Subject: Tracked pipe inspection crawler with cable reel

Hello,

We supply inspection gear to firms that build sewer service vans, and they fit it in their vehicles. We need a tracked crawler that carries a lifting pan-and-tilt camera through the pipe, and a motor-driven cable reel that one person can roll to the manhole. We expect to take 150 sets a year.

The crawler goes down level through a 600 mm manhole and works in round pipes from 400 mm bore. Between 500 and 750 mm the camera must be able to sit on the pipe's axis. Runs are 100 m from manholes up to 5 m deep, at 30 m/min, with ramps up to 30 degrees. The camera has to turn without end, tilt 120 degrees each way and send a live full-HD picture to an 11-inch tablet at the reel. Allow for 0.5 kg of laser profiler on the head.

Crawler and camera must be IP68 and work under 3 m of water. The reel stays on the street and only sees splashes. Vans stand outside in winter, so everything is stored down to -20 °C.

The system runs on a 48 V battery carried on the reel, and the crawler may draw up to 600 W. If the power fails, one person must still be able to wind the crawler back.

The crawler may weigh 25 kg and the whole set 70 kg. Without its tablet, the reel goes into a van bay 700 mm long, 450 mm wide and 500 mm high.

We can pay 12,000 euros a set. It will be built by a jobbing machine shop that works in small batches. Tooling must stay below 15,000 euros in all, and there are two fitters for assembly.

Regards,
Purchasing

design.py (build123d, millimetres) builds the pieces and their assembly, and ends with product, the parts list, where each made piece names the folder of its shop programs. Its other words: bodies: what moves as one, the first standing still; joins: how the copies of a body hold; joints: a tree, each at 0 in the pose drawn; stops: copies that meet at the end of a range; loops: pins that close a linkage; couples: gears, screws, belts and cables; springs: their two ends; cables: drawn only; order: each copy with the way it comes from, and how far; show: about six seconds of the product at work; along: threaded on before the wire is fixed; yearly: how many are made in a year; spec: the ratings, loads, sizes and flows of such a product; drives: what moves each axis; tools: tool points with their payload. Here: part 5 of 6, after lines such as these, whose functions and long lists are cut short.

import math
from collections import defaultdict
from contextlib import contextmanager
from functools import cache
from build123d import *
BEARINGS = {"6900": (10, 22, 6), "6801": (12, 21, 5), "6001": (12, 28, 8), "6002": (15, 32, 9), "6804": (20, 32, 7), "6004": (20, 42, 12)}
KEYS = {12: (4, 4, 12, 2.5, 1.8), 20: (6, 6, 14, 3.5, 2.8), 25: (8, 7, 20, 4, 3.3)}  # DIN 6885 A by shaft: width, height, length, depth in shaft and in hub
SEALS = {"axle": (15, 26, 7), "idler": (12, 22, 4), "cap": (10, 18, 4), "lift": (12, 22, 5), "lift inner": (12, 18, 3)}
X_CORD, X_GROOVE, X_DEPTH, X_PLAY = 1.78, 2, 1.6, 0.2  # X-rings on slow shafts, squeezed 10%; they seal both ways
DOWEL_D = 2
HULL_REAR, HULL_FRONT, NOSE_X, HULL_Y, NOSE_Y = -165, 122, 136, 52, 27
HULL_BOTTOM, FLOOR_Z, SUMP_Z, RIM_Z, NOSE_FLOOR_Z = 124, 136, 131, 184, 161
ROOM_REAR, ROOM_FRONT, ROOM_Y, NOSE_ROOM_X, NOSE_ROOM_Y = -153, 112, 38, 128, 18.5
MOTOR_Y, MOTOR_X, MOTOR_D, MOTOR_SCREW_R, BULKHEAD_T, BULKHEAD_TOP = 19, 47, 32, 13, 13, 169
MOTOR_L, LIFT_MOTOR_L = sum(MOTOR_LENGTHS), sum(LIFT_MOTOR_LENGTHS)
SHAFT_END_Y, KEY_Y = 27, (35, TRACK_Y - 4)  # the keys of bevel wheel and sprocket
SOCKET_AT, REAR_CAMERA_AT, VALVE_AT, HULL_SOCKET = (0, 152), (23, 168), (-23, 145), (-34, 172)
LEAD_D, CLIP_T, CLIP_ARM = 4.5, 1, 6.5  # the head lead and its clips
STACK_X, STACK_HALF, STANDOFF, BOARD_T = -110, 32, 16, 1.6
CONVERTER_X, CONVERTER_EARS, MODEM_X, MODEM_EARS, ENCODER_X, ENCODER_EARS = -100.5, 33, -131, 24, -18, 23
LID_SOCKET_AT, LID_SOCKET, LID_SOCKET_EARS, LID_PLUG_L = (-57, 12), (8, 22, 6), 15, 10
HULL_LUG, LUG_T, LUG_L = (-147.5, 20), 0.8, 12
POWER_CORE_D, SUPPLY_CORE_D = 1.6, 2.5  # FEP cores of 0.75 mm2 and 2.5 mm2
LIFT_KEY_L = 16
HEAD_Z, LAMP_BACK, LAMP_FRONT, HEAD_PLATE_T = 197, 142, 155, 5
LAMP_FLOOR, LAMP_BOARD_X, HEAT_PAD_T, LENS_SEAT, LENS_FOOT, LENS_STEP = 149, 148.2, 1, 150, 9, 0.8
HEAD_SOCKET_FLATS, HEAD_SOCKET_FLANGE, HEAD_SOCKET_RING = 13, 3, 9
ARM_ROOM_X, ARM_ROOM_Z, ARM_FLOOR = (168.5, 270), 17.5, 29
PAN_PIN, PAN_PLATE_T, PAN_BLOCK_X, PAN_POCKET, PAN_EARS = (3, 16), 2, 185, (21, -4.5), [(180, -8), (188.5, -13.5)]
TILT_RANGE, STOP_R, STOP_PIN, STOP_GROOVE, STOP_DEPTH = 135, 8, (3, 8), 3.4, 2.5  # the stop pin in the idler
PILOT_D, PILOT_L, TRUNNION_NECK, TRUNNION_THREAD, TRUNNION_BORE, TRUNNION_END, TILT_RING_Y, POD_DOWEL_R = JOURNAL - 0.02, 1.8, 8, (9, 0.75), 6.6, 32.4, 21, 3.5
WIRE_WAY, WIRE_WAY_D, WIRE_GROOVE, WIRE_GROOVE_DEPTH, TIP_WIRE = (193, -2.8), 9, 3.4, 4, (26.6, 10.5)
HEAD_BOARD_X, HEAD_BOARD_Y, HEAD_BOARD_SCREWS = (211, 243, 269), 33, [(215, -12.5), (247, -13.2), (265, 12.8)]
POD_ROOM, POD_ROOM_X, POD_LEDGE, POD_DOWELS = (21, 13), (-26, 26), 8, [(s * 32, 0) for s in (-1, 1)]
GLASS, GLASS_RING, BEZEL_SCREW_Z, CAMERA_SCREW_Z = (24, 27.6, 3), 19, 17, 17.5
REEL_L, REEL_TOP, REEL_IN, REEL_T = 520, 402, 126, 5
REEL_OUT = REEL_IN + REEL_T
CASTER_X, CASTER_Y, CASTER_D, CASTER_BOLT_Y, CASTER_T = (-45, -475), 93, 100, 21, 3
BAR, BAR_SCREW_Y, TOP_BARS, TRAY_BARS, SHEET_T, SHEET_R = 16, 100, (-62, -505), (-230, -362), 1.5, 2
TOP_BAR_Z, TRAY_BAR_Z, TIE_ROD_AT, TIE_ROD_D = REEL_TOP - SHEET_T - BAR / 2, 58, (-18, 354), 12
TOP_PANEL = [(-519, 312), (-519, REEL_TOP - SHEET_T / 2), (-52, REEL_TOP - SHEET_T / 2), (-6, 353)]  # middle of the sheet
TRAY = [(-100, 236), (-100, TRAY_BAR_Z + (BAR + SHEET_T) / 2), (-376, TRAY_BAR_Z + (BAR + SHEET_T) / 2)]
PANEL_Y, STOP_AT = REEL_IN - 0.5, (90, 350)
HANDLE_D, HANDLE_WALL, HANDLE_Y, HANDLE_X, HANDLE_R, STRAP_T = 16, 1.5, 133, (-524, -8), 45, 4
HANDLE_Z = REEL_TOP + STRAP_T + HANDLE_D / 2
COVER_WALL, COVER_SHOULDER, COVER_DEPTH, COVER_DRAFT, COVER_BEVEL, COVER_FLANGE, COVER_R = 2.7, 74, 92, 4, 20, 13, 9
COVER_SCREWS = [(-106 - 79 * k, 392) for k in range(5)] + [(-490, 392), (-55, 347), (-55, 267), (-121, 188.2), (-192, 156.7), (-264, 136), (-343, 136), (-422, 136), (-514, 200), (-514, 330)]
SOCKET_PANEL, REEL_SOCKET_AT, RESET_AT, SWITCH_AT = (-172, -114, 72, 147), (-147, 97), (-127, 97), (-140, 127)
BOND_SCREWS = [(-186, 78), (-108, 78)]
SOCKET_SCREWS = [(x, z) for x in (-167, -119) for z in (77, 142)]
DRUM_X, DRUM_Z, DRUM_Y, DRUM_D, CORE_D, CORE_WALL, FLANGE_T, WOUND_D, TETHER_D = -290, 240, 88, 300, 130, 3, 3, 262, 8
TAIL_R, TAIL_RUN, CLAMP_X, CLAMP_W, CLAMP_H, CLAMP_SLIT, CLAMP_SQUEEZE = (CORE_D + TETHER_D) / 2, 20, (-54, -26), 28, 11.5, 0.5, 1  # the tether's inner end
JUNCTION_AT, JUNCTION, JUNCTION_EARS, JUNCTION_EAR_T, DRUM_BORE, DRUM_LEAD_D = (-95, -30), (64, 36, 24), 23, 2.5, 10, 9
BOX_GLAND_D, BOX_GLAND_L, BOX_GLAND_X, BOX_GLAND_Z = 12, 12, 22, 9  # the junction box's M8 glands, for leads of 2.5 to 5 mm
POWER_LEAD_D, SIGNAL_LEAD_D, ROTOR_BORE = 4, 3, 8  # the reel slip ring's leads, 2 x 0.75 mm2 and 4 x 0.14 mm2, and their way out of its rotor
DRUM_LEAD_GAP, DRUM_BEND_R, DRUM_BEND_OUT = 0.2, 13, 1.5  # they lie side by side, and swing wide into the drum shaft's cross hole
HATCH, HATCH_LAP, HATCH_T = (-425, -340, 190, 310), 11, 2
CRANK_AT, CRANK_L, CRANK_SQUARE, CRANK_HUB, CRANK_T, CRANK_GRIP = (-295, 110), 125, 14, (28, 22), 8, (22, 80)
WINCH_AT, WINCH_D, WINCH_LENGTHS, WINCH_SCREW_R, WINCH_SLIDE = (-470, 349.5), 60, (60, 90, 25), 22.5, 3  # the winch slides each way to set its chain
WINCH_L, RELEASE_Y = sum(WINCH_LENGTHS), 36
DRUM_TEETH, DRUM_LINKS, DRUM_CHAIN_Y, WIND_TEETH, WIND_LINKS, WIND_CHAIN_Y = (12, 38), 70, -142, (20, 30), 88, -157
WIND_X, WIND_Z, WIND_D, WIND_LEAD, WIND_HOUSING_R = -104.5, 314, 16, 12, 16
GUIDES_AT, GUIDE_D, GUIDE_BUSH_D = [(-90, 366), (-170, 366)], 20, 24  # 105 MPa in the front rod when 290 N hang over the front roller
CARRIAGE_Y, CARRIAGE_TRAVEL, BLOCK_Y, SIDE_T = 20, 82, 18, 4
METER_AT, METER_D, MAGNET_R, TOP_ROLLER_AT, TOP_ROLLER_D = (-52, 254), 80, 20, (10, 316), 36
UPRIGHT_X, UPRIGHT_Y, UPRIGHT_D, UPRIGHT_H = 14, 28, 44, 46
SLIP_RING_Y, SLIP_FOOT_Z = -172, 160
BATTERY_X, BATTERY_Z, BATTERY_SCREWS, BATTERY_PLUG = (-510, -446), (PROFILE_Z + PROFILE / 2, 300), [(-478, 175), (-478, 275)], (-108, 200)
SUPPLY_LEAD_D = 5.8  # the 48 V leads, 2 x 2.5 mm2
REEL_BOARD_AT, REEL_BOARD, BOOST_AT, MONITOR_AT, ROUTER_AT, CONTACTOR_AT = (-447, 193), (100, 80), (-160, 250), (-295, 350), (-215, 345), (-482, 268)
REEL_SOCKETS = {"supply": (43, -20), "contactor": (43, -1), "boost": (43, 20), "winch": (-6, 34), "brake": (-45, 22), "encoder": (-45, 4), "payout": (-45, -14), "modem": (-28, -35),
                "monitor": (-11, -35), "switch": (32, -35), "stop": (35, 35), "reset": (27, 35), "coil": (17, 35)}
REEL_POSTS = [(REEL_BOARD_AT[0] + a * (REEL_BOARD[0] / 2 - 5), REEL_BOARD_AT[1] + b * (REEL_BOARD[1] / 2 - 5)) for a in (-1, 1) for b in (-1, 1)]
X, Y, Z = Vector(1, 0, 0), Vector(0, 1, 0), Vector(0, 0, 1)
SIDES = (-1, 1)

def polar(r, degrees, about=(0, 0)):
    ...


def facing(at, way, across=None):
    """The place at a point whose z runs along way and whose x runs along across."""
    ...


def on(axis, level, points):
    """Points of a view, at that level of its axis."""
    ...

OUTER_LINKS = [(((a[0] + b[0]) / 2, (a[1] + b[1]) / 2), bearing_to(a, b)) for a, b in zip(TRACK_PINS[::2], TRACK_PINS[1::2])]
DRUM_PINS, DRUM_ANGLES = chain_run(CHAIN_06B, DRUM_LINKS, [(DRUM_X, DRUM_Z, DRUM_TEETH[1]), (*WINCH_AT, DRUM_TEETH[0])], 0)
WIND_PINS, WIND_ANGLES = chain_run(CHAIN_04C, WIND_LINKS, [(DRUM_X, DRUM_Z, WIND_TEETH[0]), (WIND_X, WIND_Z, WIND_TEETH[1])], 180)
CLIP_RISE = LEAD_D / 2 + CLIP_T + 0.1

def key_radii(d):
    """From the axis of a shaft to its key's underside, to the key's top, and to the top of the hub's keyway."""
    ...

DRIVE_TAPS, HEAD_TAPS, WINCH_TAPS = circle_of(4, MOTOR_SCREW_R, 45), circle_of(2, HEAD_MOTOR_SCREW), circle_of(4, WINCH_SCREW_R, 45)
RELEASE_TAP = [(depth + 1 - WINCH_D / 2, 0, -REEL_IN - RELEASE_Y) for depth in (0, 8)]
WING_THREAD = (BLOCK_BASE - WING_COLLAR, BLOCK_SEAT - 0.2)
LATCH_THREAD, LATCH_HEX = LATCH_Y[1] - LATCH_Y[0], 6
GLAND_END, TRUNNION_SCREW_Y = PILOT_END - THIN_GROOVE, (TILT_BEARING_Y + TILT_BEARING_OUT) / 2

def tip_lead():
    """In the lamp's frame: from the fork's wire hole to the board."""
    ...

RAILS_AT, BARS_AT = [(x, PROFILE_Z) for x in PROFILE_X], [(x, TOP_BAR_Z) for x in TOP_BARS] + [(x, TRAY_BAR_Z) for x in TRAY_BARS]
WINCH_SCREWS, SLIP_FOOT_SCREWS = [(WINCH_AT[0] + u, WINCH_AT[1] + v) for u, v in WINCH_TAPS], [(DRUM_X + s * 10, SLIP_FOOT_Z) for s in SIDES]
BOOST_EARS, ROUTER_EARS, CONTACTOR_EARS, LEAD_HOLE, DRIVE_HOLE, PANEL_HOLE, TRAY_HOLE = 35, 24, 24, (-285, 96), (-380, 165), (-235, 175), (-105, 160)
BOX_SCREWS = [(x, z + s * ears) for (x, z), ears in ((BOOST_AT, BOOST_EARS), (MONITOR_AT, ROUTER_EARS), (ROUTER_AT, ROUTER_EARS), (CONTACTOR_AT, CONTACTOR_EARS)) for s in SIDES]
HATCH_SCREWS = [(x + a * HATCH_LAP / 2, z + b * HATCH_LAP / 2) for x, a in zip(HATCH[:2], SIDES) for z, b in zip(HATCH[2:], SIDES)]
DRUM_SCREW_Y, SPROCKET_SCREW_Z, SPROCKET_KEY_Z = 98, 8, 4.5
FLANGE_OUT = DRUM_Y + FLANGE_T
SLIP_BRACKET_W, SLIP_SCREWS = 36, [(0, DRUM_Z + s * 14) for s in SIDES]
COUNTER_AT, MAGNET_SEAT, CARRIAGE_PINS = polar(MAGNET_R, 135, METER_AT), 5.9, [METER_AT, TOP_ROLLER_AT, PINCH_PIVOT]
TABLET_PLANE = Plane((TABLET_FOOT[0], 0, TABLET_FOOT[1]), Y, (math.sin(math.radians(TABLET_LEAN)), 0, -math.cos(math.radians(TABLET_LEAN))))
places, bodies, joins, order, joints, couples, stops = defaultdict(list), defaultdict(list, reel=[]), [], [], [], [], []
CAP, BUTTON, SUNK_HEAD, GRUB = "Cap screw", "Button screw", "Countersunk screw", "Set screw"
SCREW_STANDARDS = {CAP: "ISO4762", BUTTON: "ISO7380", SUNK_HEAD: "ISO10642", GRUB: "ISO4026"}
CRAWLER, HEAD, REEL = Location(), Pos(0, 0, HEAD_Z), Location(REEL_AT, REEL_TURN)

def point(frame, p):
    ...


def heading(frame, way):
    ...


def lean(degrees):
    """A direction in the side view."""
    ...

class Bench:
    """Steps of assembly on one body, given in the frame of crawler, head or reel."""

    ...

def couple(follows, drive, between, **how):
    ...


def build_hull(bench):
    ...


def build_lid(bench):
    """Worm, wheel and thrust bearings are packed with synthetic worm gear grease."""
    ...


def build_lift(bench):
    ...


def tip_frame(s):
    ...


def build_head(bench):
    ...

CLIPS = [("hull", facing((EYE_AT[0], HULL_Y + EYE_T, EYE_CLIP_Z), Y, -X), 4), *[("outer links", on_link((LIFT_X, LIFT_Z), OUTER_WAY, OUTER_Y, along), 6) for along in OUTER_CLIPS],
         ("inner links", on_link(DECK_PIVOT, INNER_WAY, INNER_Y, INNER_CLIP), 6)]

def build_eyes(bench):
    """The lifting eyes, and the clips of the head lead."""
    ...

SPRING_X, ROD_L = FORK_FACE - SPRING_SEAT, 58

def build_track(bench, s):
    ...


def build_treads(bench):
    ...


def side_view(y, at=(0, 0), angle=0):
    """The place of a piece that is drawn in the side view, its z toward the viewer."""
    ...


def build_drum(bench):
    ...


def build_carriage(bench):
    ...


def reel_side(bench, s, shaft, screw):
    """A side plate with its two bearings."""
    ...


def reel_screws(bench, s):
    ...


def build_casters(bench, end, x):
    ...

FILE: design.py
def build_reel_frame(bench):
    with bench.aside("open side") as side:
        reel_side(side, 1, "Drum shaft-1", "Wind screw-1")
    for end, x in zip(("front", "rear"), CASTER_X):
        with bench.aside(f"{end} casters", -Y, 30) as base:
            build_casters(base, end, x)
    bench.step([bench.copy("Cross bar", side_view(0, at)) for at in BARS_AT], -Y, 30)
    bench.step([bench.copy("Tie rod", side_view(0, TIE_ROD_AT)), *[bench.copy("Guide rod", side_view(0, at)) for at in GUIDES_AT]], -Y, 30)
    reel_screws(bench, 1)
    tray = bench.put("Tray", Pos(), -Y, 270)
    bench.several("Grommet", on(X, TRAY[0][0] + SHEET_T / 2, [TRAY_HOLE]), X, 20, press=tray)
    bench.screws(BUTTON, 5, 12, [(x, s * BAR_SCREW_Y, TRAY[1][1] + SHEET_T / 2) for x in TRAY_BARS for s in SIDES], Z)
    with bench.aside("drum", -Y, 300, "drum") as drum:
        shaft = build_drum(drum)
    with bench.aside("carriage", -Y, 300, "carriage") as carriage:
        nut, screw = build_carriage(carriage)
    with bench.aside("top panel", -Y, 270) as top:
        top.put("Top panel", Pos())
        top.several("Stop button", on(X, TOP_PANEL[0][0] - SHEET_T / 2, [STOP_AT]), -X, 50)
        top.several("Stop button nut", on(X, TOP_PANEL[0][0] + SHEET_T / 2, [STOP_AT]), X, 45)
    with bench.aside("drive side", -Y) as side:
        reel_side(side, -1, shaft, screw)
        side.gearmotor("Winch gearmotor", "Winch motor shaft", side_view(-REEL_IN, WINCH_AT), side_view(-REEL_IN, WINCH_AT, DRUM_ANGLES[1]), "winch shaft", Y, 40)
        side.screws(BUTTON, 5, 12, on(Y, -REEL_OUT, WINCH_SCREWS), -Y)
        side.several("Cable gland", on(Y, -REEL_OUT, [LEAD_HOLE]), -Y)
        side.several("Grommet", on(Y, -REEL_OUT, [DRIVE_HOLE, PANEL_HOLE]), -Y, press="Drive side plate-1")
        side.screws(BUTTON, 4, 12, on(Y, -REEL_OUT, BOND_SCREWS), -Y)
        side.step([side.copy("Bonding lug", facing(p, Y, Z)) for p in on(Y, -REEL_IN, BOND_SCREWS)], Y, 20)
        side.several("Bonding nut", on(Y, LUG_T - REEL_IN, BOND_SCREWS), Y, 20)
    reel_screws(bench, -1)
    bench.several("Brake release knob", [(WINCH_AT[0] + RELEASE_TAP[0][0], RELEASE_Y, WINCH_AT[1])], -X, 50)
    bench.joint("drum", "drum", (DRUM_X, 0, DRUM_Z), -Y)
    bench.joint("winch motor", "winch shaft", *on(Y, -REEL_IN, [WINCH_AT]), -Y)
    bench.joint("wind screw", "wind screw", (WIND_X, 0, WIND_Z), -Y)
    bench.joint("level wind", "carriage", (WIND_X, CARRIAGE_Y, WIND_Z), -Y, "slide", range=[CARRIAGE_Y - CARRIAGE_TRAVEL, CARRIAGE_Y + CARRIAGE_TRAVEL])
    couple("level wind", "wind screw", [nut, screw], ratio=WIND_LEAD / 360, unit=True)


def build_reel_drive(bench):
    def sprocket(piece, y, at, angle, body, screw, keyed=0, flat=0):
        """Its set screw bears on the key of a shaft of diameter keyed, or on a flat at that radius."""
        hub = side_view(y, at, angle)
        if keyed:
            bench.key(keyed, hub, SPROCKET_KEY_Z, body)
        name = bench.put(piece, hub, -Y, 50, body)
        bench.set_screw(4, screw, hub, SPROCKET_SCREW_Z, flat or key_radii(keyed)[1], body)
        return name

    big = sprocket("Drum sprocket", DRUM_CHAIN_Y, (DRUM_X, DRUM_Z), 0, "drum", 4, keyed=20)
    small = sprocket("Winch sprocket", DRUM_CHAIN_Y, WINCH_AT, DRUM_ANGLES[1], "winch shaft", 5, keyed=12)
    couple("winch motor", "drum", [small, big], belt=bench.put("Drum chain", side_view(DRUM_CHAIN_Y), "wound"))
    for piece, at in (("Boost converter", BOOST_AT), ("Insulation monitor", MONITOR_AT), ("Reel modem", ROUTER_AT), ("Contactor", CONTACTOR_AT)):
        bench.put(piece, side_view(-REEL_OUT, at), -Y, 40)
    bench.screws(BUTTON, 3, 6, on(Y, -REEL_OUT - 2, BOX_SCREWS), -Y)
    small = sprocket("Take-off sprocket", WIND_CHAIN_Y, (DRUM_X, DRUM_Z), 0, "drum", 6, flat=9)
    big = sprocket("Wind sprocket", WIND_CHAIN_Y, (WIND_X, WIND_Z), WIND_ANGLES[1], "wind screw", 6, flat=4.5)
    couple("wind screw", "drum", [big, small], belt=bench.put("Wind chain", side_view(WIND_CHAIN_Y), "wound"))
    with bench.aside("reel slip ring", -Y, 40) as ring:
        face = side_view(SLIP_RING_Y - SHEET_T, (DRUM_X, DRUM_Z), 90)
        ring.put("Slip ring bracket", Pos(DRUM_X, 0, 0))
        ring.step([ring.copy("Reel slip ring", face), ring.copy("Reel slip ring rotor", face, "drum", glue="Drum shaft-1")], -Y, 30)
        ring.screws(BUTTON, 3, 6, on(Y, SLIP_RING_Y, [(DRUM_X + u, z) for u, z in SLIP_SCREWS]), Y)
    bench.screws(BUTTON, 4, 6, on(Y, -REEL_OUT - SHEET_T, SLIP_FOOT_SCREWS), -Y)
    bench.several("Standoff", on(Y, -REEL_OUT, REEL_POSTS), -Y)
    bench.put("Reel board", side_view(-REEL_OUT - STANDOFF, REEL_BOARD_AT), -Y, 30)
    bench.screws(CAP, 3, 6, on(Y, -REEL_OUT - STANDOFF - BOARD_T, REEL_POSTS), -Y)


def build_reel_skin(bench):
    bench.put("Side cover", side_view(-REEL_OUT), -Y, 100)
    bench.screws(BUTTON, 4, 8, on(Y, -REEL_OUT - COVER_WALL, COVER_SCREWS), -Y)
    with bench.aside("socket panel", -Y, 40) as front:
        face = -REEL_OUT - 2
        panel = front.put("Socket panel", side_view(-REEL_OUT))
        front.put("Main switch", side_view(face, SWITCH_AT), -Y, 30, snap=panel)
        front.several("Supply socket", on(Y, face, [REEL_SOCKET_AT]), -Y)
        front.several("Socket nut", on(Y, -REEL_OUT, [REEL_SOCKET_AT]), Y)
        front.several("Reset button", on(Y, face, [RESET_AT]), -Y)
        front.several("Reset button nut", on(Y, -REEL_OUT, [RESET_AT]), Y)
    bench.screws(BUTTON, 3, 6, on(Y, face, SOCKET_SCREWS), -Y)
    bench.several("Supply plug", on(Y, face - 2, [REEL_SOCKET_AT]), -Y)
    with bench.aside("handle", Z, 40) as handle:
        tube = handle.put("Handle", Pos(0, 0, HANDLE_Z))
        handle.step([handle.copy("Handle strap", Pos(x, 0, REEL_TOP), weld=tube) for x in TOP_BARS], -Z, 20)
        handle.several("Tube plug", [(HANDLE_X[0], s * HANDLE_Y, HANDLE_Z) for s in SIDES], -X, press=tube)
    bench.screws(BUTTON, 5, 16, [(x, s * BAR_SCREW_Y, REEL_TOP + STRAP_T) for x in TOP_BARS for s in SIDES], Z)
    bench.put("Power module", Pos(), -X, 100)
    bench.screws(SUNK_HEAD, 5, 16, on(Y, REEL_OUT, BATTERY_SCREWS), Y)
    # The slip ring's two leads, drawn through the shaft together on a cord, are joined to the tether in the junction box, through the hatch.
    bench.put("Hatch", side_view(REEL_OUT + HATCH_T), Y, 20)
    bench.screws(BUTTON, 4, 6, on(Y, REEL_OUT + HATCH_T, HATCH_SCREWS), Y)
    bench.several("Hand crank", on(Y, REEL_OUT, [CRANK_AT]), Y, 100)
    bench.several("Thumb screw", on(Y, REEL_OUT + CRANK_HUB[1], [CRANK_AT]), Y, 45)
    with bench.aside("tablet", Z, 40) as stand:
        cover = stand.put("Tablet cover", Pos(), rests="Top panel-1")
        stand.put("Tablet", TABLET_PLANE.offset(1.5).location, TABLET_PLANE.z_dir, 20, press=cover)


reel, crawler = Bench("reel", REEL), Bench("hull")
build_reel_frame(reel)
build_reel_drive(reel)
build_reel_skin(reel)
with crawler.aside("crawler", X, 300) as bench:
    build_hull(bench)
    build_lid(bench)
    build_lift(bench)
    build_head(Bench("deck", HEAD, bench.steps))
    build_eyes(bench)
    for s in SIDES:
        build_track(bench, s)
    bench.several("Hull plug", on(Y, HULL_Y, [HULL_SOCKET]), Y, 20)
    build_treads(bench)

crawler.joint("travel", "hull", (0, 0, 0), X, "slide", "reel", range=[0, 600], lifts_off=True)


def from_the_root(body):
    """The joints below a body, parents first."""
    return [j for joint in joints if joint["on"] == body for j in (joint, *from_the_root(joint["moves"]))]


# ================================================================ the product
AL, AL7075, AL5052, S303, S304, POM = "aluminium 6061-T6", "aluminium 7075-T6", "aluminium 5052-H32", "stainless steel 303", "stainless steel 304", "acetal (POM)"
STEEL, BLACK_AL, BLACK_PAINT, BLACK_PLASTIC = "stainless steel", "#1c1c1e anodised aluminium", "black paint", "black plastic"
RED, CREAM, ORANGE = "#d8141c paint", "#e9e2c8 plastic", "#e8641b plastic"
BOARD, NBR, BRASS = ("FR4", "green plastic"), ("rubber NBR", "black rubber"), ("brass C360", "brass")
DRIVE_MOTOR = "coreless DC motor 32 x 72 mm, 24 V, 0.108 N m at 7700 rpm and 4.1 A, with 35:1 gearhead of 6 N m and encoder"
LIFT_MOTOR = "DC motor 22 mm, 24 V 12 W, with 100:1 gearhead and encoder"
HEAD_MOTOR = "DC motor 16 mm, 12 V 3 W, 9000 rpm, with 400:1 gearhead, slip clutch and encoder, 63 mm long"
WINCH_MOTOR = "DC motor 60 mm, 48 V 200 W, with 16:1 gearhead, slip clutch, encoder, and spring brake with hand release"
LATCH = "indexing plunger M12 x 1.5 with rest position, pin 6 x 6, stainless"
GAS_STRUT = "gas spring 4/12, stroke 40, 40 N, stainless"
CASTER, SWIVEL_CASTER = "rigid caster 100 x 32 with rubber tyre and side brake", "swivel caster 100 x 32 with rubber tyre and total brake"
WIND_SCREW = f"self-reversing lead screw {WIND_D} x {WIND_LEAD} with follower nut"
HEAD_SLIP_RING, REEL_SLIP_RING = "capsule slip ring 12.5 mm, 12 ways, 2 A", "flanged slip ring 22 mm, 8 ways, 250 V 6 A, with FEP leads 2 x 0.75 mm2 and 4 x 0.14 mm2"
TILT_SLIP_RING = "capsule slip ring 6.5 mm, 6 ways, 1 A"
THRUST_BEARING = "miniature ball thrust bearing F6-12M, 6 x 12 x 4.5"
SUPPLY_SOCKET = "circular panel socket 16 mm, 2 pins, 30 A"
COARSE = {2: 0.4, 2.5: 0.45, 3: 0.5, 4: 0.7, 5: 0.8, 6: 1, 8: 1.25, 10: 1.5, 12: 1.75}


def made(material, finish="aluminium", **more):
    return {"material": material, "finish": finish, **more}


def bought(name, finish, grams, **more):
    return {"bought": name, "finish": finish, "grams": grams, **more}


def tapped(d, start, end, pitch=None, outside=False):
    return {"male": outside, "d": d, "pitch": pitch or COARSE[d], "from": list(start), "to": list(end)}


def male(d, length, pitch=None):
    return tapped(d, (0, 0, 0), (0, 0, -length), pitch, True)


def taps_in(points, d, depth):
    return [tapped(d, (*p, 0), (*p, -depth)) for p in points]


def seal(use):
    return bought("rotary lip seal {} x {} x {}, FKM".format(*SEALS[use]), "black rubber", round(SEALS[use][1] * SEALS[use][2] / 35, 1), material="rubber FKM")


def x_ring(bore, grams):
    return bought(f"X-ring {bore} x {X_CORD}, FKM", "black rubber", grams, material="rubber FKM")


def key(d, grams, length=None):
    return bought("parallel key DIN 6885 A {}x{}x{}".format(*KEYS[d][:2], length or KEYS[d][2]), "steel", grams)


def sprocket(chain, teeth, bore, hub, grams, keyed=False):
    thread = tapped(4, (hub / 2, 0, SPROCKET_SCREW_Z), (key_radii(bore)[2] if keyed else bore / 2, 0, SPROCKET_SCREW_Z))
    return bought(f"short-hub sprocket {chain}-1, {teeth} teeth, bore {bore}" + " with keyway" * keyed, "blackened steel", grams, threads=[thread])


WING_THREADS = [tapped(4, *[(*polar(r, way - 90, middle), 0) for r in WING_THREAD[::-1]]) for middle, way in OUTER_LINKS]
pieces = {
    "Hull": made(AL),
    "Lid": made(AL),
    "Motor bulkhead": made(AL),
    "Guard": made(AL7075),
    "Nose strip": made(AL),
    "Lifting eye": made(S304, STEEL),
    "Axle housing": made(AL, BLACK_AL),
    "Drive shaft": made(S303, STEEL),
    "Track strut": made(AL),
    "Drive board": made(*BOARD),
    "Control board": made(*BOARD),
    "Inner plate": made(AL),
    "Outer plate": made(AL),
    "Drive sprocket": made(S303, STEEL),
    "Idler sprocket": made(S304, STEEL),
    "Guide disc": made(AL),
    "Idler axle": made(S303, STEEL),
    "Plate post": made(AL),
    "Hub cap": made(AL, BLACK_AL),
    "Tension fork": made(AL7075),
    "Slide cover": made(AL, "#3c3c3e anodised aluminium"),
    "Spring anchor": made(AL),
    "Tie block": made(AL),
    "Tread plate": made(S304, STEEL),
    "Tread block": made("rubber NBR", "#2e2e30 rubber"),
    "Worm": made("alloy steel 42CrMo4", "steel"),
    "Worm bush": made("phosphor bronze", "bronze"),
    "Worm bracket": made(AL),
    "Lift shaft": made(S303, STEEL),
    "Shaft bush": made(POM, BLACK_PLASTIC),
    "Outer link": made(AL7075),
    "Inner link": made(AL7075),
    "Long pin": made(S303, STEEL),
    "Short pin": made(S303, STEEL),
    "Roller stub": made(S303, STEEL),
    "Pivot bush": made(POM, BLACK_PLASTIC),
    "Pivot sleeve": made("phosphor bronze", "bronze"),
    "Slide rail": made(AL7075),
    "Strut lug": made(AL),
    "Strut pin": made(S303, STEEL),
    "Deck": made(AL),
    "Deck cover": made(AL, BLACK_AL),
    "Tail arm": made(AL),
    "Head plate": made(AL),
    "Lamp heat pad": made("silicone", "grey rubber"),
    "Lamp housing": made(AL),
    "Lamp board": made(*BOARD),
    "Head spindle": made(S303, STEEL),
    "Fork hub": made(AL),
    "Pan gear": made(*BRASS),
    "Pan pinion": made(S303, STEEL),
    "Tilt pinion": made(S303, STEEL),
    "Tilt idler": made(*BRASS),
    "Tilt gear": made(S303, STEEL),
    "Trunnion": made(S303, STEEL, threads=[tapped(TRUNNION_THREAD[0], (0, 0, POD_ROOM[1] + 0.2), (0, 0, GLAND_END), TRUNNION_THREAD[1], True)]),
    "Fork": made(AL),
    "Cheek gasket": made(*NBR),
    "Cheek cover": made(AL),
    "Pan motor bracket": made(AL),
    "Tilt motor plate": made(AL),
    "Head board": made(*BOARD),
    "Pod": made(AL, threads=[tapped(TRUNNION_THREAD[0], (0, 0, GLAND_END), (0, 0, POD_ROOM[1]), TRUNNION_THREAD[1])]),
    "Pod lid": made(AL),
    "Pan idler": made(*BRASS),
    "Bezel": made(AL),
    "Tip lamp": made(AL),
    "Tip window": made("acrylic", "clear"),
    "Tip board": made(*BOARD),
    "Drive side plate": made(AL, RED),
    "Open side plate": made(AL, RED),
    "Base rail": made("aluminium 6063-T6"),
    "Cross bar": made(AL, BLACK_AL),
    "Tie rod": made(S303, STEEL),
    "Guide rod": made(S303, STEEL),
    "Top panel": made(AL5052, "#2f2d31 paint"),
    "Tray": made(AL5052, BLACK_PAINT),
    "Handle": made(S304, "polished stainless steel"),
    "Handle strap": made(S304, "polished stainless steel"),
    "Side cover": made("ABS", BLACK_PLASTIC),
    "Socket panel": made(AL5052, BLACK_PAINT),
    "Drum shaft": made(S304, STEEL),
    "Drum hub": made(AL),
    "Drum core": made(AL),
    "Drum flange": made("mild steel S235", BLACK_PAINT),
    "Drum housing": made(AL, BLACK_AL),
    "Wind housing": made(AL, BLACK_AL),
    "Slip ring bracket": made(AL5052),
    "Carriage block": made(AL, BLACK_AL),
    "Guide bush": made(POM, BLACK_PLASTIC),
    "Carriage cheek": made(AL, BLACK_AL),
    "Pinch arm": made(AL, BLACK_AL),
    "Pinch roller": made(POM, CREAM),
    "Roller frame": made(AL, BLACK_AL),
    "Measuring wheel": made(POM, CREAM),
    "Top roller": made(POM, CREAM),
    "Upright roller": made(POM, CREAM),
    "Front roller": made(POM, CREAM),
    "Roller pin": made(S303, STEEL),
    "Front pin": made(S303, STEEL),
    "Reel board": made(*BOARD),
    "Tether clamp": made(AL),
    "Hatch": made(AL5052, RED),
    "Latch post": made(AL),
    "Drive gearmotor": bought(DRIVE_MOTOR, "steel", 520, threads=taps_in(DRIVE_TAPS, 3, 6)),
    "Drive motor shaft": bought(DRIVE_MOTOR, "steel", 6.5),
    "Lift gearmotor": bought(LIFT_MOTOR, "steel", 165),
    "Lift motor shaft": bought(LIFT_MOTOR, "steel", 4.5),
    "Head gearmotor": bought(HEAD_MOTOR, "steel", 55, threads=taps_in(HEAD_TAPS, 2, 4)),
    "Head motor shaft": bought(HEAD_MOTOR, "steel", 1),
    "Winch gearmotor": bought(WINCH_MOTOR, BLACK_PAINT, 2700, threads=[*taps_in(WINCH_TAPS, 5, 10), tapped(6, *RELEASE_TAP)]),
    "Winch motor shaft": bought(WINCH_MOTOR, "steel", 36),
    "Brake release knob": bought("hand release knob M6 for the winch's spring brake", BLACK_PLASTIC, 12, threads=[male(6, 7)]),
    "Hand crank": bought(f"hand crank {CRANK_L} mm with revolving grip, square {CRANK_SQUARE}", BLACK_PAINT, 280),
    "Thumb screw": bought("knurled thumb screw DIN 653 M6x30, stainless", STEEL, 22, threads=[tapped(6, (0, 0, -5), (0, 0, -30), outside=True)]),
    "Latch body": bought(LATCH, STEEL, 14, threads=[male(12, LATCH_THREAD, 1.5)]),
    "Latch pin": bought(LATCH, BLACK_PLASTIC, 14),
    "Bevel pinion": bought("bevel gear module 1.25, 16 teeth, 6 mm D bore, ground 12 mm hub, hardened steel", "steel", 16),
    "Bevel wheel": bought("bevel gear module 1.25, 32 teeth, hardened steel", "steel", 62, threads=[tapped(4, (12, 0, KEY_Y[0] - MOTOR_Y), (key_radii(12)[2], 0, KEY_Y[0] - MOTOR_Y))]),
    "Worm wheel": bought("throated worm wheel module 1.25, 28 teeth, for a one-start right-hand worm of 15 mm, bore 12 with keyway", "bronze", 75, material="phosphor bronze"),
    "Key 4": key(12, 1.4),
    "Lift key": key(12, 1.9, LIFT_KEY_L),
    "Key 6": key(20, 3.6),
    "Key 8": key(25, 8),
    "Thrust race": bought(THRUST_BEARING, "steel", 1.4),
    "Thrust seat": bought(THRUST_BEARING, "steel", 0.8),
    "Tread screw": bought("flanged button screw ISO 7380-2 M4x6 with locking patch, stainless", STEEL, 1.4, threads=[male(4, 6)]),
    "Head plate sealing screw": bought("self-sealing countersunk screw M4x14 with an O-ring under its head, stainless", STEEL, 1.6, threads=[tapped(4, (0, 0, -2.5), (0, 0, -14), outside=True)]),
    "Spindle sealing screw": bought("self-sealing cap screw M3x8 with an O-ring under its head, stainless", STEEL, 0.8, threads=[male(3, 8)]),
    "Tip potting": bought("silicone potting resin", "grey rubber", 3, material="silicone"),
    "Track chain": bought("stainless roller chain 10B-1, 66 links, tapped wing on each outer link", "#77787a steel", 1200, threads=WING_THREADS),
    "Die spring": bought("die spring ISO 10243 20 x 10 x 25, yellow, 293 N/mm", "#d9a91c paint", 30),
    "Tension rod": {"bought": f"ROD M10x{ROD_L}", "finish": STEEL},
    "Tension nut": {"bought": "ISO4035 M10", "finish": STEEL},
    "Caster nut": {"bought": "ISO4032 M6", "finish": STEEL},
    "Bonding nut": {"bought": "ISO4032 M4", "finish": STEEL},
    "Bonding lug": bought("serrated ring terminal M4, tinned copper", "zinc steel", 1),
    "Washer M3": bought("large washer ISO 7093 M3, stainless", STEEL, 0.4),
    "Washer M4": {"bought": "ISO7089 M4", "finish": STEEL},
    "Washer M6": {"bought": "ISO7089 M6", "finish": STEEL},
    "Washer M10": {"bought": "ISO7089 M10", "finish": STEEL},
    "Idler pin": {"bought": "ISO2338 4x16"},
    "Pan pin": bought("hardened dowel pin ISO 8734 {} m6 x {}".format(*PAN_PIN), "steel", 0.9),
    "Pod dowel": {"bought": f"ISO2338 {DOWEL_D}x8", "finish": STEEL},
    "Gear dowel": {"bought": f"ISO2338 {DOWEL_D}x6", "finish": STEEL},

    "Wave washer": bought("wave washer 12.2 x 15 x 0.2, 1.2 high when free, 20 N at 0.6, stainless", STEEL, 0.1, flexible=True),
    "Stop pin": {"bought": "ISO2338 {}x{}".format(*STOP_PIN)},
    "Pinch pin": {"bought": "ISO2338 6x32", "finish": STEEL},
    "Pinch spring": bought("compression spring 1.2 x 9.6 x 45, 2.5 N/mm, stainless", STEEL, 2.1),
    "Wheel spacer": bought("nylon spacer 8.2 x 14 x 4.5", BLACK_PLASTIC, 0.5),
    "Magnet": {"bought": "MAGNET 6x3"},
    "Axle seal": seal("axle"),
    "Idler seal": seal("idler"),
    "Cap seal": seal("cap"),
    "Lift seal": seal("lift"),
    "Lift inner seal": seal("lift inner"),
    "Pan seal": x_ring(21.95, 0.4),
    "Tilt seal": x_ring(12.42, 0.2),
    "Axle O-ring": {"bought": "ORING 35.5x1.5"},
    "Hub O-ring": {"bought": "ORING 36.5x1.5"},
    "Spindle O-ring": {"bought": "ORING 15x1.5"},
    "Window O-ring": {"bought": f"ORING {GLASS_RING}x1.5"},
    "Lens O-ring": {"bought": f"ORING {LENS_FOOT}x1"},
    "Socket O-ring": {"bought": f"ORING {HEAD_SOCKET_RING}x1"},
    "Trunnion O-ring": {"bought": f"ORING {TRUNNION_NECK}x1"},
    "Gear O-ring": {"bought": "ORING 10x1"},
    "Pod O-ring": bought("O-ring 44 x 1.5 NBR", "black rubber", 0.3, material="rubber NBR"),
    "Lamp O-ring": bought("O-ring 103 x 1.5 NBR", "black rubber", 0.7, material="rubber NBR"),
    "Lid seal": bought("O-ring 226 x 2 NBR", "black rubber", 3, material="rubber NBR"),
    "Gas strut barrel": bought(GAS_STRUT, BLACK_PAINT, 28),
    "Gas strut rod": bought(GAS_STRUT, STEEL, 12),
    "Hull converter": bought("quarter-brick DC-DC converter 66-160 V to 24 V 500 W", BLACK_PLASTIC, 85),
    "Shunt regulator": bought("shunt regulator 27 V with its brake resistor, 80 W on a heat sink, 400 W peak, potted on an aluminium base", "aluminium", 20),
    "Tether modem": bought("two-wire Ethernet modem 12 V 2 W", BLACK_PLASTIC, 20),
    "Video encoder": bought("H.264 video encoder, two inputs of 1920 x 1080 on twisted pair, Ethernet out, 12 V 3 W", BLACK_PLASTIC, 18),
    "Standoff": bought("hexagon standoff M3 x 16, male and female", "brass", 3, threads=[male(3, 4.8), tapped(3, (0, 0, STANDOFF), (0, 0, STANDOFF - 6.5))]),
    "Board spacer": bought("spacer 2.2 x 4 x 4, brass", "brass", 0.3),
    "Tether socket": bought("subsea bulkhead socket, 6 pins, 250 V 6 A, M20 x 1.5, with face O-ring", STEEL, 70, threads=[male(20, 12, 1.5), tapped(22, (0, 0, 5), (0, 0, 17), 1.5, True)]),
    "Tether plug": bought("subsea cable plug, 6 pins, 250 V 6 A, potted strain relief 2 kN", STEEL, 130, threads=[tapped(22, (0, 0, 0), (0, 0, 12), 1.5)]),
    "Rear camera": bought("rear camera 12 V 1 W, IP68, M12 x 1.5, with face O-ring", BLACK_AL, 25, threads=[male(12, 12, 1.5)]),
    "Fill valve": bought("capped fill valve M8, stainless, with face O-ring", STEEL, 12, threads=[male(8, 8)]),
    "Grommet": bought("nylon cable bush 16 mm for a 19 mm hole", BLACK_PLASTIC, 0.8),
    "Cable gland": {"bought": "GLAND M12"},
    "Hull socket": bought("rear-mounted sealed socket M12 x 1, 8 pins, 2 A, IP68, with face O-ring", STEEL, 16, threads=[male(12, 21, 1)]),
    "Hull plug": bought("angled moulded plug M12 x 1, 8 pins, 2 A, IP68", BLACK_PLASTIC, 14, threads=[tapped(12, (0, 0, 0), (0, 0, 7.5), 1)]),
    "Lid socket": bought("keyed latching socket with two ears, 20 ways, 2 A", BLACK_PLASTIC, 2),
    "Lid plug": bought("keyed latching plug, 20 ways, 2 A", "white plastic", 2),
    "Head socket": bought("front-mounted sealed socket M8 x 1, 8 pins, 1.5 A, IP68, hexagon 13 with O-ring groove", STEEL, 6,
                          threads=[male(8, HEAD_PLATE_T, 1), tapped(8, (0, 0, HEAD_SOCKET_FLANGE), (0, 0, HEAD_SOCKET_FLANGE + 7), 1, True)]),
    "Head plug": bought("moulded plug M8 x 1, 8 pins, 1.5 A, IP68", BLACK_PLASTIC, 6, threads=[tapped(8, (0, 0, 0), (0, 0, 7), 1)]),
    "Head valve": bought("capped fill valve M5, stainless, with face O-ring", STEEL, 3.5, threads=[male(5, 5)]),
    "Cable clip": bought("nylon P-clip for 4.5 mm cable", BLACK_PLASTIC, 0.2),
    "Lamp lens": bought("stepped LED lens 12 mm, 60 degrees", "clear", 0.5, material="acrylic"),
    "Window": bought("sapphire window 24 x 27.6 x 3", "clear", 8, material="glass"),
    "Zoom camera": bought("zoom camera block 1920 x 1080, 10x optical, autofocus, 12 V 3 W", BLACK_PLASTIC, 60),
    "Camera plug": bought("keyed angled miniature plug, 6 ways, 1 A", "white plastic", 0.2),
    "Spindle nut": bought("ring locknut M20 x 1", "steel", 6, threads=[tapped(20, (0, 0, 0), (0, 0, 4), 1)]),
    "Head slip ring": bought(HEAD_SLIP_RING, BLACK_PLASTIC, 8),
    "Head slip ring rotor": bought(HEAD_SLIP_RING, BLACK_PLASTIC, 2),
    "Tilt slip ring": bought(TILT_SLIP_RING, BLACK_PLASTIC, 1),
    "Tilt slip ring rotor": bought(TILT_SLIP_RING, BLACK_PLASTIC, 0.3),
    "Caster fork": bought(CASTER, "zinc steel", 330),
    "Caster hub": bought(CASTER, "#b4b5b7 plastic", 90),
    "Caster tyre": bought(CASTER, "black rubber", 150),
    "Swivel caster plate": bought(SWIVEL_CASTER, "zinc steel", 130),
    "Swivel caster fork": bought(SWIVEL_CASTER, "zinc steel", 330),
    "Swivel caster hub": bought(SWIVEL_CASTER, "#b4b5b7 plastic", 90),
    "Swivel caster tyre": bought(SWIVEL_CASTER, "black rubber", 150),
    "Tether": bought("tether cable 8 mm, 120 m, aramid and polyurethane, 2 x 1.5 mm2, a pair, a pilot core and a screen", ORANGE, 10300),
    "Junction box": bought("junction box IP65, 64 x 36 x 24, with screwed lid, three glands and a terminal strip of 6 ways, 250 V 10 A", "grey plastic", 62),
    "Shaft plug": bought("ribbed tube plug for a 10 mm bore", BLACK_PLASTIC, 1),
    "Wind screw": bought(WIND_SCREW, "blackened steel", 380),
    "Wind nut": bought(WIND_SCREW, "bronze", 100),
    "Drum sprocket": sprocket("06B", DRUM_TEETH[1], 20, 34, 430, keyed=True),
    "Winch sprocket": sprocket("06B", DRUM_TEETH[0], 12, 25, 60, keyed=True),
    "Take-off sprocket": sprocket("04C", WIND_TEETH[0], 20, 32, 65),
    "Wind sprocket": sprocket("04C", WIND_TEETH[1], 10, 22, 85),
    "Drum chain": bought(f"roller chain 06B-1, {DRUM_LINKS} links", "steel", 270),
    "Wind chain": bought(f"roller chain 04C-1, {WIND_LINKS} links", "steel", 80),
    "Shoulder screw": bought("shoulder screw ISO 7379 8 x 40, M6", STEEL, 24, threads=[male(6, 11)]),
    "Payout sensor": bought("Hall sensor M8, two channels, 5 V", BLACK_PLASTIC, 10, threads=[male(8, 8)]),
    "Reel slip ring": bought(REEL_SLIP_RING, BLACK_PLASTIC, 40, threads=[tapped(3, (s * 14, 0, 0), (s * 14, 0, 5)) for s in SIDES]),
    "Reel slip ring rotor": bought(REEL_SLIP_RING, BLACK_PLASTIC, 8),
    "Power module": bought("lithium battery pack 48 V 15 Ah with protection board, 30 A fuse and thermistor", BLACK_PAINT, 5600, threads=[tapped(5, (x, REEL_IN, z), (x, REEL_IN - 14, z)) for x, z in BATTERY_SCREWS]),
    "Boost converter": bought("isolated DC-DC converter 48 V to 110 V 600 W, current-limited", "aluminium", 240),
    "Insulation monitor": bought("line insulation monitor 120 V DC 6 A with trip relay, fuse and pilot loop input, supply 12 V 1 W", BLACK_PLASTIC, 45),
    "Reel modem": bought("two-wire Ethernet modem with Wi-Fi access point 12 V 4 W", BLACK_PLASTIC, 50),
    "Contactor": bought("DC contactor 30 A 60 V with one auxiliary NO contact, coil 48 V 2 W", BLACK_PLASTIC, 70),
    "Main switch": {"bought": "SWITCH rocker"},
    "Supply socket": bought(SUPPLY_SOCKET, STEEL, 12, threads=[male(16, 10, 1), tapped(16, (0, 0, 2), (0, 0, 9), 1, True)]),
    "Socket nut": bought("panel nut M16 x 1", STEEL, 3, threads=[tapped(16, (0, 0, 0), (0, 0, 3), 1)]),
    "Supply plug": bought("circular plug 16 mm, 2 pins, 30 A", "chrome", 22, threads=[tapped(16, (0, 0, 0), (0, 0, 7), 1)]),
    "Stop button": bought("latching emergency stop button 22 mm, 1 NC, 60 V DC 1 A", "red plastic", 45, threads=[male(22, 12, 1.5)]),
    "Stop button nut": bought("panel nut M22 x 1.5", BLACK_PLASTIC, 3, threads=[tapped(22, (0, 0, 0), (0, 0, 5), 1.5)]),
    "Reset button": bought("momentary push button 12 mm, 1 NO, 60 V DC 1 A, IP65", STEEL, 8, threads=[male(12, 10, 0.75)]),
    "Reset button nut": bought("panel nut M12 x 0.75", STEEL, 1, threads=[tapped(12, (0, 0, 0), (0, 0, 2), 0.75)]),
    "Tube plug": bought("ribbed tube plug 16 mm", BLACK_PLASTIC, 2),
    "Tablet cover": bought("folding tablet cover", "#5b3430 plastic", 220),
    "Tablet": bought("tablet 11 in, 2560 x 1600, 128 GB", "#3a3d44 plastic", 490),
    # All have rubber seals (2RS); those of the tracks are stainless.
    **{f"{size} {ring} ring": {"bought": f"BEARING {size}", **({"finish": STEEL} if size in ("6001", "6900") else {})} for size in BEARINGS for ring in ("inner", "outer")},
    **{name: {"bought": f"{standard} {name.split()[-1]}", "finish": STEEL} for name in places for kind, standard in SCREW_STANDARDS.items() if name.startswith(kind)},
}
for name, piece in pieces.items():
    if "bought" not in piece:
        piece["folder"] = name.lower().replace(" ", "_")


def cable(d, finish, *runs):
    """Each run is a body, its frame and points; a point's direction follows its neighbours unless it is given as three more numbers."""
    spots = [(body, Vector(point(frame, p[:3])), Vector(heading(frame, p[3:])) if p[3:] else None) for body, frame, *points in runs for p in points]
    through = []
    for k, (body, here, way) in enumerate(spots):
        legs = [(b[1] - a[1]).normalized() for a, b in zip(spots, spots[1:])][max(k - 1, 0):k + 1]
        through.append([body, list(here), [round(v, 3) for v in (way if way is not None else sum(legs, Vector())).normalized()]])
    return {"d": d, "finish": finish, "through": through}


def twin(*runs):
    """A red and a black core, one above the other."""
    return [cable(0.8, finish, *[(body, frame * Pos(0, 0, z), *points) for body, frame, *points in runs]) for finish, z in ((RED_LEAD, 0.4), (BLACK_LEAD, -0.4))]


def hull_cores(d, *points):
    """A black and a red core, side by side across the hull."""
    return [cable(d, finish, ("hull", CRAWLER * Pos(0, s * d / 2, 0), *points)) for finish, s in zip((BLACK_LEAD, RED_LEAD), SIDES)]


def in_reel(*points):
    return ("reel", REEL, *points)


def in_hull(*points):
    return ("hull", CRAWLER, *points)


def in_fork(*points):
    return ("fork", HEAD, *points)


def in_clip(k, way):
    body, at, _ = CLIPS[k]
    return (body, at, (0, CLIP_ARM, CLIP_RISE, way, 0, 0))


def through_drive_hole(k, inward):
    """Four leads lie side by side in the hole, and four thin ones in their gaps."""
    x, z = polar(6.9 if k % 1 else 4.5, 90 * k, DRIVE_HOLE)
    return x, -REEL_IN - REEL_T / 2, z, 0, inward, 0


def through_panel_hole(k):
    x, z = polar(3, 120 * k, PANEL_HOLE)
    return x, -REEL_IN - REEL_T / 2, z, 0, -1, 0


def at_lug(k):
    return BOND_SCREWS[k][0], 1.8 - REEL_IN, BOND_SCREWS[k][1] + LUG_L, 0, 0, 1


def on_drum(*points):
    """z is the reel's y."""
    return ("drum", REEL * facing((DRUM_X, 0, DRUM_Z), Y), *points)


def drum_lead(d, finish, s):
    """From the slip ring's rotor along side s of the shaft's bore, out through shaft and hub, to the junction box's gland on that side."""
    y, z = s * (POWER_LEAD_D + DRUM_LEAD_GAP + SIGNAL_LEAD_D - d) / 2, DRUM_SCREW_Y + DRUM_BEND_OUT
    bend = [(*on(Y, y, [polar(DRUM_BEND_R, a, (DRUM_BEND_OUT - DRUM_BEND_R, z - DRUM_BEND_R))])[0], *lean(a + 90)) for a in (0, 30, 60, 90)]
    gland = JUNCTION_AT[0] + JUNCTION[1] / 2 + BOX_GLAND_L, JUNCTION_AT[1] + s * BOX_GLAND_X, FLANGE_OUT + BOX_GLAND_Z
    return cable(d, finish, on_drum((0, y, SLIP_RING_Y, 0, 0, 1), *bend, (-24, y, z, -1, 0, 0), (*gland, -1, 0, 0)))


def on_head_board(x, z, way):
    """Where a lead leaves its plug, along the arm."""
    return x, HEAD_BOARD_Y + BOARD_T + 1.5, z, way, 0, 0


def in_tip_lamp(s):
    lead = tip_lead()
    spots = [(Vector(TIP_WIRE[0], -TIP_WIRE[1], ARM_ROOM_X[1]), Z), *[(lead @ u, lead % u) for u in (0.07, 0.2, 0.35, 0.5, 0.65, 0.8, 0.93)]]
    return in_fork(*[(*(tip_frame(s) * Pos(p)).position, *heading(tip_frame(s), way)) for p, way in spots])


def at_reel_board(socket, inward, aside=0):
    u, v = REEL_SOCKETS[socket]
    return REEL_BOARD_AT[0] + u + aside, -REEL_OUT - STANDOFF - BOARD_T - 4, REEL_BOARD_AT[1] + v, 0, inward, 0


def switch_core(s):
    """One from each terminal of the main switch to its pin on the board."""
    x, z = SWITCH_AT
    return cable(1.2, RED_LEAD, in_reel((x + 3.4 * s, -115.9, z, 0, 1, 0), (x - 14, -104, z + 3 * s, -1, 0, 0), (-250, -116, 146 + 3 * s), (-350, -113, 161 + 7 * s), through_drive_hole(0.5 * s, -1),
                                        (-384, -166, 166 + 7 * s), (-406, -168, 166 + 4 * s), at_reel_board("switch", 1, -s)))


def winch_lead(d, socket, bend, k, dx, dz):
    inside = [(x + dx, y, z + dz, *way) for x, y, z, *way in ((-404, -100, 180), (-436, -101, 270), (-444, -70, 314, 0, 1, 0), (-444, 50, 316, 0, 1, 0), (-456, 72, 334), (WINCH_AT[0], WINCH_L - REEL_IN, WINCH_AT[1], 0, -1, 0))]
    return cable(d, BLACK_LEAD, in_reel(at_reel_board(socket, -1), bend, (-398 + dx, -170, 180 + dz), through_drive_hole(k, 1), *inside))


BLACK_LEAD, RED_LEAD, GREY_LEAD, EARTH_LEAD = "black rubber", "red plastic", "grey plastic", "#8fb82a plastic"
PAY_OFF = 50.6
PLUG_ENDS = (-150, -212, 76), (-138, -245, 33)
HARNESS_FORK = (-56, -5, 173)
# Rails and what hangs on them:
#   48 V, 30 A   Power module (its own fuse) - black lead with its in-line plug - Supply socket - Reel board - Contactor, all on 2 x 2.5 mm2; 23.5 A with both branches at their peaks, at 42 V:
#     15.5 A     plug-in 20 A fuse - Boost converter, on 2 x 2.5 mm2
#     8 A        plug-in 10 A fuse - Reel board's bridge - Winch gearmotor with its brake. A shunt holds the current to the pull that is set: 80 N while the crawler
#                drives back, half the 165 N at which the empty reel slides on a wet road with its four casters braked; for more, to recover a dead crawler, the reel
#                is lashed by its handle. Without power the Brake release knob frees the drum for the Hand crank: 50 N on its grip for those 80 N
#   48 V, 1 A    Reel board (1 A fuse) - Main switch - 12 V and 5 V for Reel modem, Insulation monitor, encoder and Payout sensor. The controller reads the pack's
#                voltage there, and the Tablet warns at 44 V. On through the Stop button, then the Reset button or the Contactor's own auxiliary contact, to its coil:
#                switch or stop cuts winch and tether, and the winch's brake falls in. Releasing the stop starts nothing. The controller reads coil and bus, and drops
#                all commands when either falls, so that after the Reset button nothing moves without a new one
#   110 V, 5.4 A Boost converter, floating - Insulation monitor - Reel slip ring - Junction box - tether (3 ohm), with the modems' pair - Tether socket - Hull converter;
#                5.2 A at the peak. The tether's screen ends on a Bonding lug in the hull and on one in the reel; the monitor watches both cores against the reel's second lug.
#                It closes only on its pilot loop: out by the pilot core, through the Tether plug, over a bridge behind the Tether socket, and back by screen and lugs.
#                From the Boost converter to the Junction box the 110 V pair has a red lead of its own, 2 x 0.75 mm2, on both sides of the Reel slip ring, and in the hull two such cores;
#                the grey lead on the drum, 4 x 0.14 mm2, takes only the modems' pair, the pilot and the screen
#   24 V, 20 A   Hull converter - Drive board: a bridge for each Drive gearmotor (4.1 A rated; a comparator on its shunt chops it at 8.2 A), one for the Lift gearmotor
#                (0.7 A peak, by the Lid plug), and the Control board (1.8 A): 18.9 A. The converter takes nothing back: downhill and in braking the Shunt regulator
#                (3 A, by four ways of the Lid plug) burns what the motors return, and holds the rail at 27 V. Two cores of 2.5 mm2 feed the Drive board,
#                and two of 0.75 mm2 each Drive gearmotor
#   12 V, 5 A    Control board (encoders, pressure, slope, Tether modem, Video encoder, Rear camera) - Hull socket - head lead - Head socket - Lamp board (six LEDs, 11 W)
#                - Head slip ring - Head board: pan and tilt gearmotors with their encoders (0.5 A peak), gravity and pressure sensors, Tip boards (four LEDs, 3 W)
#                - Tilt slip ring - Camera plug - Zoom camera: 3.1 A
#   Video        Zoom camera - back along the same way on a pair of its own, and the Rear camera on another - Control board - Lid plug - Video encoder - Lid plug - Tether modem
#                - tether - Reel modem - Wi-Fi - Tablet
cables = [
    # the tether: off the drum, over the measuring wheel, between the uprights, back through the frame and along the floor
    cable(TETHER_D, ORANGE, in_reel((*on(Y, CARRIAGE_Y, [polar((WOUND_D + TETHER_D) / 2, PAY_OFF - 90, (DRUM_X, DRUM_Z))])[0], *lean(PAY_OFF))),
          ("carriage", REEL, (*on(Y, CARRIAGE_Y, [polar(METER_D / 2 + 0.2, PAY_OFF + 90, METER_AT)])[0], *lean(PAY_OFF)), (METER_AT[0], CARRIAGE_Y, METER_AT[1] + METER_D / 2, 1, 0, 0),
           (UPRIGHT_X, CARRIAGE_Y, 281, 1, 0, -0.1), (26, CARRIAGE_Y, 280, 1, 0, 0), (52, -6, 286, 0, -1, 0.2), (43, -50, 298)),
          in_reel((-30, -104, 322), (-104, -108, 333, -1, 0, 0), (-200, -108, 270), (-290, -108, 180), (-360, -110, 124), (-386, -110, 76, 0, 0, -1), (-392, -135, 28), (-425, -195, 4, -0.7, -1, 0)),
          ("reel", CRAWLER, (-290, 260, 4), (-335, 110, 4, 0, -1, 0)), in_hull((-300, 25, 75), (HULL_REAR - 61, *SOCKET_AT, 1, 0, 0))),
    # the power module's lead, with a loop that lets the module slide out, and its in-line plug
    cable(SUPPLY_LEAD_D, BLACK_LEAD, in_reel((BATTERY_X[1] + 10, *BATTERY_PLUG, 1, 0, 0), (-417, -100, 178), (-400, -98, 128), (-366, -98, 80), (-320, -99, 78), (LEAD_HOLE[0], -REEL_IN, LEAD_HOLE[1], 0, -1, 0), (LEAD_HOLE[0], -REEL_OUT - 22, LEAD_HOLE[1], 0, -1, 0),
                                             (-262, -176, 104), (-217, -184, 112), (-168, -198, 98), PLUG_ENDS[0])),
    cable(17, BLACK_PLASTIC, in_reel(*PLUG_ENDS)),
    cable(SUPPLY_LEAD_D, BLACK_LEAD, in_reel(PLUG_ENDS[1], (-122, -262, 4, 1, 0, -0.2), (-108, -240, 20), (-134, -196, 70), (REEL_SOCKET_AT[0], -REEL_OUT - 32, REEL_SOCKET_AT[1], 0, 1, 0))),
    # in the reel: socket, board, contactor and its coil, switch, stop button, winch, payout sensor, converter, monitor, modem, slip ring
    cable(SUPPLY_LEAD_D, RED_LEAD, in_reel((REEL_SOCKET_AT[0], -123, REEL_SOCKET_AT[1], 0, 1, 0), (-180, -93, 101, -1, 0, 0), (-245, -101, 92), (-313, -122, 150), (-348, -102, 167), (-368, -110, 168),
                                           through_drive_hole(0, -1), (-360, -173, 169), (-367, -193, 175), (-386, -198, 181), (-402, -185, 182), at_reel_board("supply", 1))),
    cable(SUPPLY_LEAD_D, RED_LEAD, in_reel(at_reel_board("contactor", -1), (-423, -194, 212), (-439, -197, 226), (CONTACTOR_AT[0] + 4, -REEL_OUT - 30, CONTACTOR_AT[1] - 8, 0, 1, 0))),
    cable(2, BLACK_LEAD, in_reel(at_reel_board("coil", -1), (-446, -174, 252), (-468, -176, 272), (CONTACTOR_AT[0] + 4, -REEL_OUT - 30, CONTACTOR_AT[1] + 10, 0, 1, 0))),
    *[switch_core(s) for s in SIDES],
    cable(3, BLACK_LEAD, in_reel(at_reel_board("stop", -1), (-402, -168, 210), (-386, -160, 182), through_drive_hole(1, 1), (-392, -108, 190), (-428, -108, 280), (-437, -70, 311, 0, 1, 0), (-437, 55, 313, 0, 1, 0),
                               (-455, STOP_AT[0], 340), (TOP_PANEL[0][0] + 31.3, *STOP_AT, -1, 0, 0))),
    winch_lead(5, "winch", (-430, -172, 208), 2, 0, 0),
    winch_lead(2, "brake", (-465, -174, 212), 1.5, 3, 4),
    winch_lead(2, "encoder", (-465, -172, 192), 2.5, 0, 4.5),
    cable(3, BLACK_LEAD, ("carriage", REEL, (COUNTER_AT[0], CARRIAGE_Y + BLOCK_Y + SIDE_T + 9, COUNTER_AT[1], 0, 1, 0), (-64, 64, 252, 0, 0.2, -1)),
          in_reel((-60, 96, 182), (-82, 84, 154), (-85, 40, 143.6, 0, -1, 0), (-85, -70, 143.6, 0, -1, 0), (-84, -96, 154), (TRAY[0][0], *TRAY_HOLE, -1, 0, 0), (-160, -118, 163), (-250, -120, 166), (-345, -118, 170),
                  (-366, -112, 164), through_drive_hole(3, -1), (-400, -166, 158), (-465, -168, 172), at_reel_board("payout", 1))),
    cable(SUPPLY_LEAD_D, RED_LEAD, in_reel(at_reel_board("boost", -1), (-348, -186, 220), (-259, -178, 221), (BOOST_AT[0] - 22, -REEL_OUT - 13, BOOST_AT[1] - 25, 0, 1, 0))),
    cable(3, BLACK_LEAD, in_reel(at_reel_board("modem", -1), (-452, -186, 186), (-400, -190, 250), (-262, -176, 335), (ROUTER_AT[0] - 18, -REEL_OUT - 13, ROUTER_AT[1], 0, 1, 0))),
    cable(2, BLACK_LEAD, in_reel(at_reel_board("monitor", -1), (-440, -180, 186), (-398, -182, 256), (-340, -176, 345), (MONITOR_AT[0] - 22, -REEL_OUT - 13, MONITOR_AT[1] + 8, 0, 1, 0))),
    # the 110 V leads leave their modules well away from both chains, and cross 25 mm outside them
    cable(4, RED_LEAD, in_reel((BOOST_AT[0] + 35, -REEL_OUT - 13, BOOST_AT[1] - 22, 0, -1, 0), (-140, -186, 242), (-200, -192, 306), (-258, -188, 356), (MONITOR_AT[0] + 18, -REEL_OUT - 13, MONITOR_AT[1] + 10, 0, 1, 0))),
    cable(4, RED_LEAD, in_reel((MONITOR_AT[0] - 8, -REEL_OUT - 13, MONITOR_AT[1], 0, -1, 0), (-312, -196, 322), (-326, -199, 262), (DRUM_X - 11, SLIP_RING_Y - 26, DRUM_Z, 1, 0, 0))),
    cable(3, GREY_LEAD, in_reel((ROUTER_AT[0], -REEL_OUT - 13, ROUTER_AT[1] - 10, 0, -1, 0), (-245, -198, 305), (DRUM_X, SLIP_RING_Y - 26, DRUM_Z + 11, 0, 0, -1))),
    cable(2, GREY_LEAD, in_reel((MONITOR_AT[0] + 4, -REEL_OUT - 13, MONITOR_AT[1], 0, -1, 0), (-298, -196, 320), (-304, -204, 270), (DRUM_X - 5.5, SLIP_RING_Y - 28, DRUM_Z + 9.5, 0.5, 0, -0.87))),  # pilot
    cable(2, EARTH_LEAD, in_reel(at_lug(0), (-194, -116, 120), (-222, -114, 160), through_panel_hole(2), (-246, -172, 182), (-274, -198, 206), (DRUM_X, SLIP_RING_Y - 26, DRUM_Z - 11, 0, 0, 1))),  # screen
    cable(2, EARTH_LEAD, in_reel(at_lug(1), (-112, -120, 128), (-150, -112, 172), (-214, -112, 180), through_panel_hole(0), (-236, -180, 196), (-250, -186, 290), (-266, -170, 334),
                                 (MONITOR_AT[0] + 18, -REEL_OUT - 13, MONITOR_AT[1] - 8, 0, 1, 0))),
    cable(2, BLACK_LEAD, in_reel((RESET_AT[0], -117, RESET_AT[1], 0, 1, 0), (-136, -101, 112), (-180, -104, 150), (-224, -108, 174), through_panel_hole(1), (-262, -174, 180), (-380, -178, 200), (-410, -172, 222),
                                 at_reel_board("reset", 1))),
    # on the drum: the slip ring's power lead and signal lead through the shaft, and the tether from its clamp, into the junction box
    drum_lead(POWER_LEAD_D, RED_LEAD, 1),
    drum_lead(SIGNAL_LEAD_D, GREY_LEAD, -1),
    cable(TETHER_D, ORANGE, on_drum((CLAMP_X[0] - 2, TAIL_R, FLANGE_OUT + TETHER_D / 2, -1, 0, 0), (-84, 55, FLANGE_OUT + 6.5), (JUNCTION_AT[0], JUNCTION_AT[1] + JUNCTION[0] / 2 + 16, FLANGE_OUT + BOX_GLAND_Z, 0, -1, 0))),
    # in the hull: socket, bonding lug, converter, modem, boards, rear camera, motors, encoders, hull socket
    cable(1.6, EARTH_LEAD, in_hull((ROOM_REAR, 0, 144.5, 1, 0, 0), (-148, 3, 139.5), (HULL_LUG[0], HULL_LUG[1] - LUG_L, FLOOR_Z + 1.8, 0, 1, 0))),
    *hull_cores(POWER_CORE_D, (ROOM_REAR, 6, 148.5, 1, 0, 0), (MODEM_X, 6, 148), (CONVERTER_X - 18.5, 6, 146.5, 1, 0, -0.2)),
    cable(1.6, GREY_LEAD, in_hull((ROOM_REAR, -4, 146, 1, 0, 0), (MODEM_X - 10, -4, 142, 1, 0, 0))),
    *hull_cores(SUPPLY_CORE_D, (CONVERTER_X + 18.5, 0, 142, 1, 0, 0), (-62, 0, 144), (-47, 0, 160, 0, 0, 1), (-60, 0, 173, -1, 0, 0), (-76, 0, 174, -1, 0, 0)),
    cable(1.6, GREY_LEAD, in_hull((MODEM_X - 10, -16, 141, -1, 0, 0), (-149.5, -17, 151, 0, 0, 1), (-142, -20, 160, 1, 0, 0))),
    cable(2, RED_LEAD, in_hull((-142, 2, 161, -1, 0, 0), (-149.5, 1, 169.5, 0, 0, 1), (-142, 0, 178, 1, 0, 0))),
    cable(1.6, BLACK_LEAD, in_hull((-142, 21, 160, -1, 0, 0.3), (ROOM_REAR, REAR_CAMERA_AT[0], 165, -1, 0, 0.3))),
    *[core for s in SIDES for core in hull_cores(POWER_CORE_D, (-76, s * MOTOR_Y, 174, 1, 0, 0), (-60, s * MOTOR_Y, 174.5, 1, 0, 0), (-47, s * MOTOR_Y, 169.8, 1, 0, -1))],
    *[cable(1.6, GREY_LEAD, in_hull((-76, y, 160, 1, 0, 0), (MOTOR_X - MOTOR_L, y, 160, 1, 0, 0))) for y in (9, -15)],
    cable(2.4, BLACK_LEAD, in_hull((-76, 23, 161, 0.3, 0.5, 1), (-70, 31, 168), (-60, 32, 172), (-44, 28, 174), (HULL_SOCKET[0], ROOM_Y - 2, HULL_SOCKET[1] + 2, 0, 1, 0))),
    # the lid's harness: its loop over the drive motors, and its branches to drive board, control board, modem and converter; on the lid, the leads of lift motor, video encoder and shunt regulator
    cable(4, BLACK_LEAD, in_hull((LID_SOCKET_AT[0], LID_SOCKET_AT[1] - LID_SOCKET[0] / 2 - LID_PLUG_L, 181, 0, -1, 0), (-52, -24, 178), (-36, -33, 175, 1, 0, 0), (-8, -33, 174, 1, 0, 0), (7, -19, 173, 0, 1, 0),
                                 (-8, -5, 173, -1, 0, 0), (*HARNESS_FORK, -1, 0, 0))),
    cable(1.6, RED_LEAD, in_hull((*HARNESS_FORK, -1, 0, 0), (-68, -8, 177), (-84, -6, 180), (-98, 0, 180, -1, 0, 0))),
    cable(1.6, GREY_LEAD, in_hull((*HARNESS_FORK, -1, 0, 0), (-66, -4, 168), (-76, -3, 162, -1, 0, -0.5))),
    cable(2, GREY_LEAD, in_hull((*HARNESS_FORK, -1, 0, 0), (-66, -7, 171), (-76, -12, 166), (-86, -24, 165), (-96, -32, 162, -1, -0.5, -0.5))),
    cable(2, GREY_LEAD, in_hull((*HARNESS_FORK, -1, 0, 0), (-66, 0, 177), (-84, 11, 181), (-138, 13, 181.5, -1, 0, 0), (-149.5, 13, 171, 0, 0, -1), (-149.5, 14, 150, 0, 0, -1), (MODEM_X - 10, 15, 143, 1, 0, 0))),
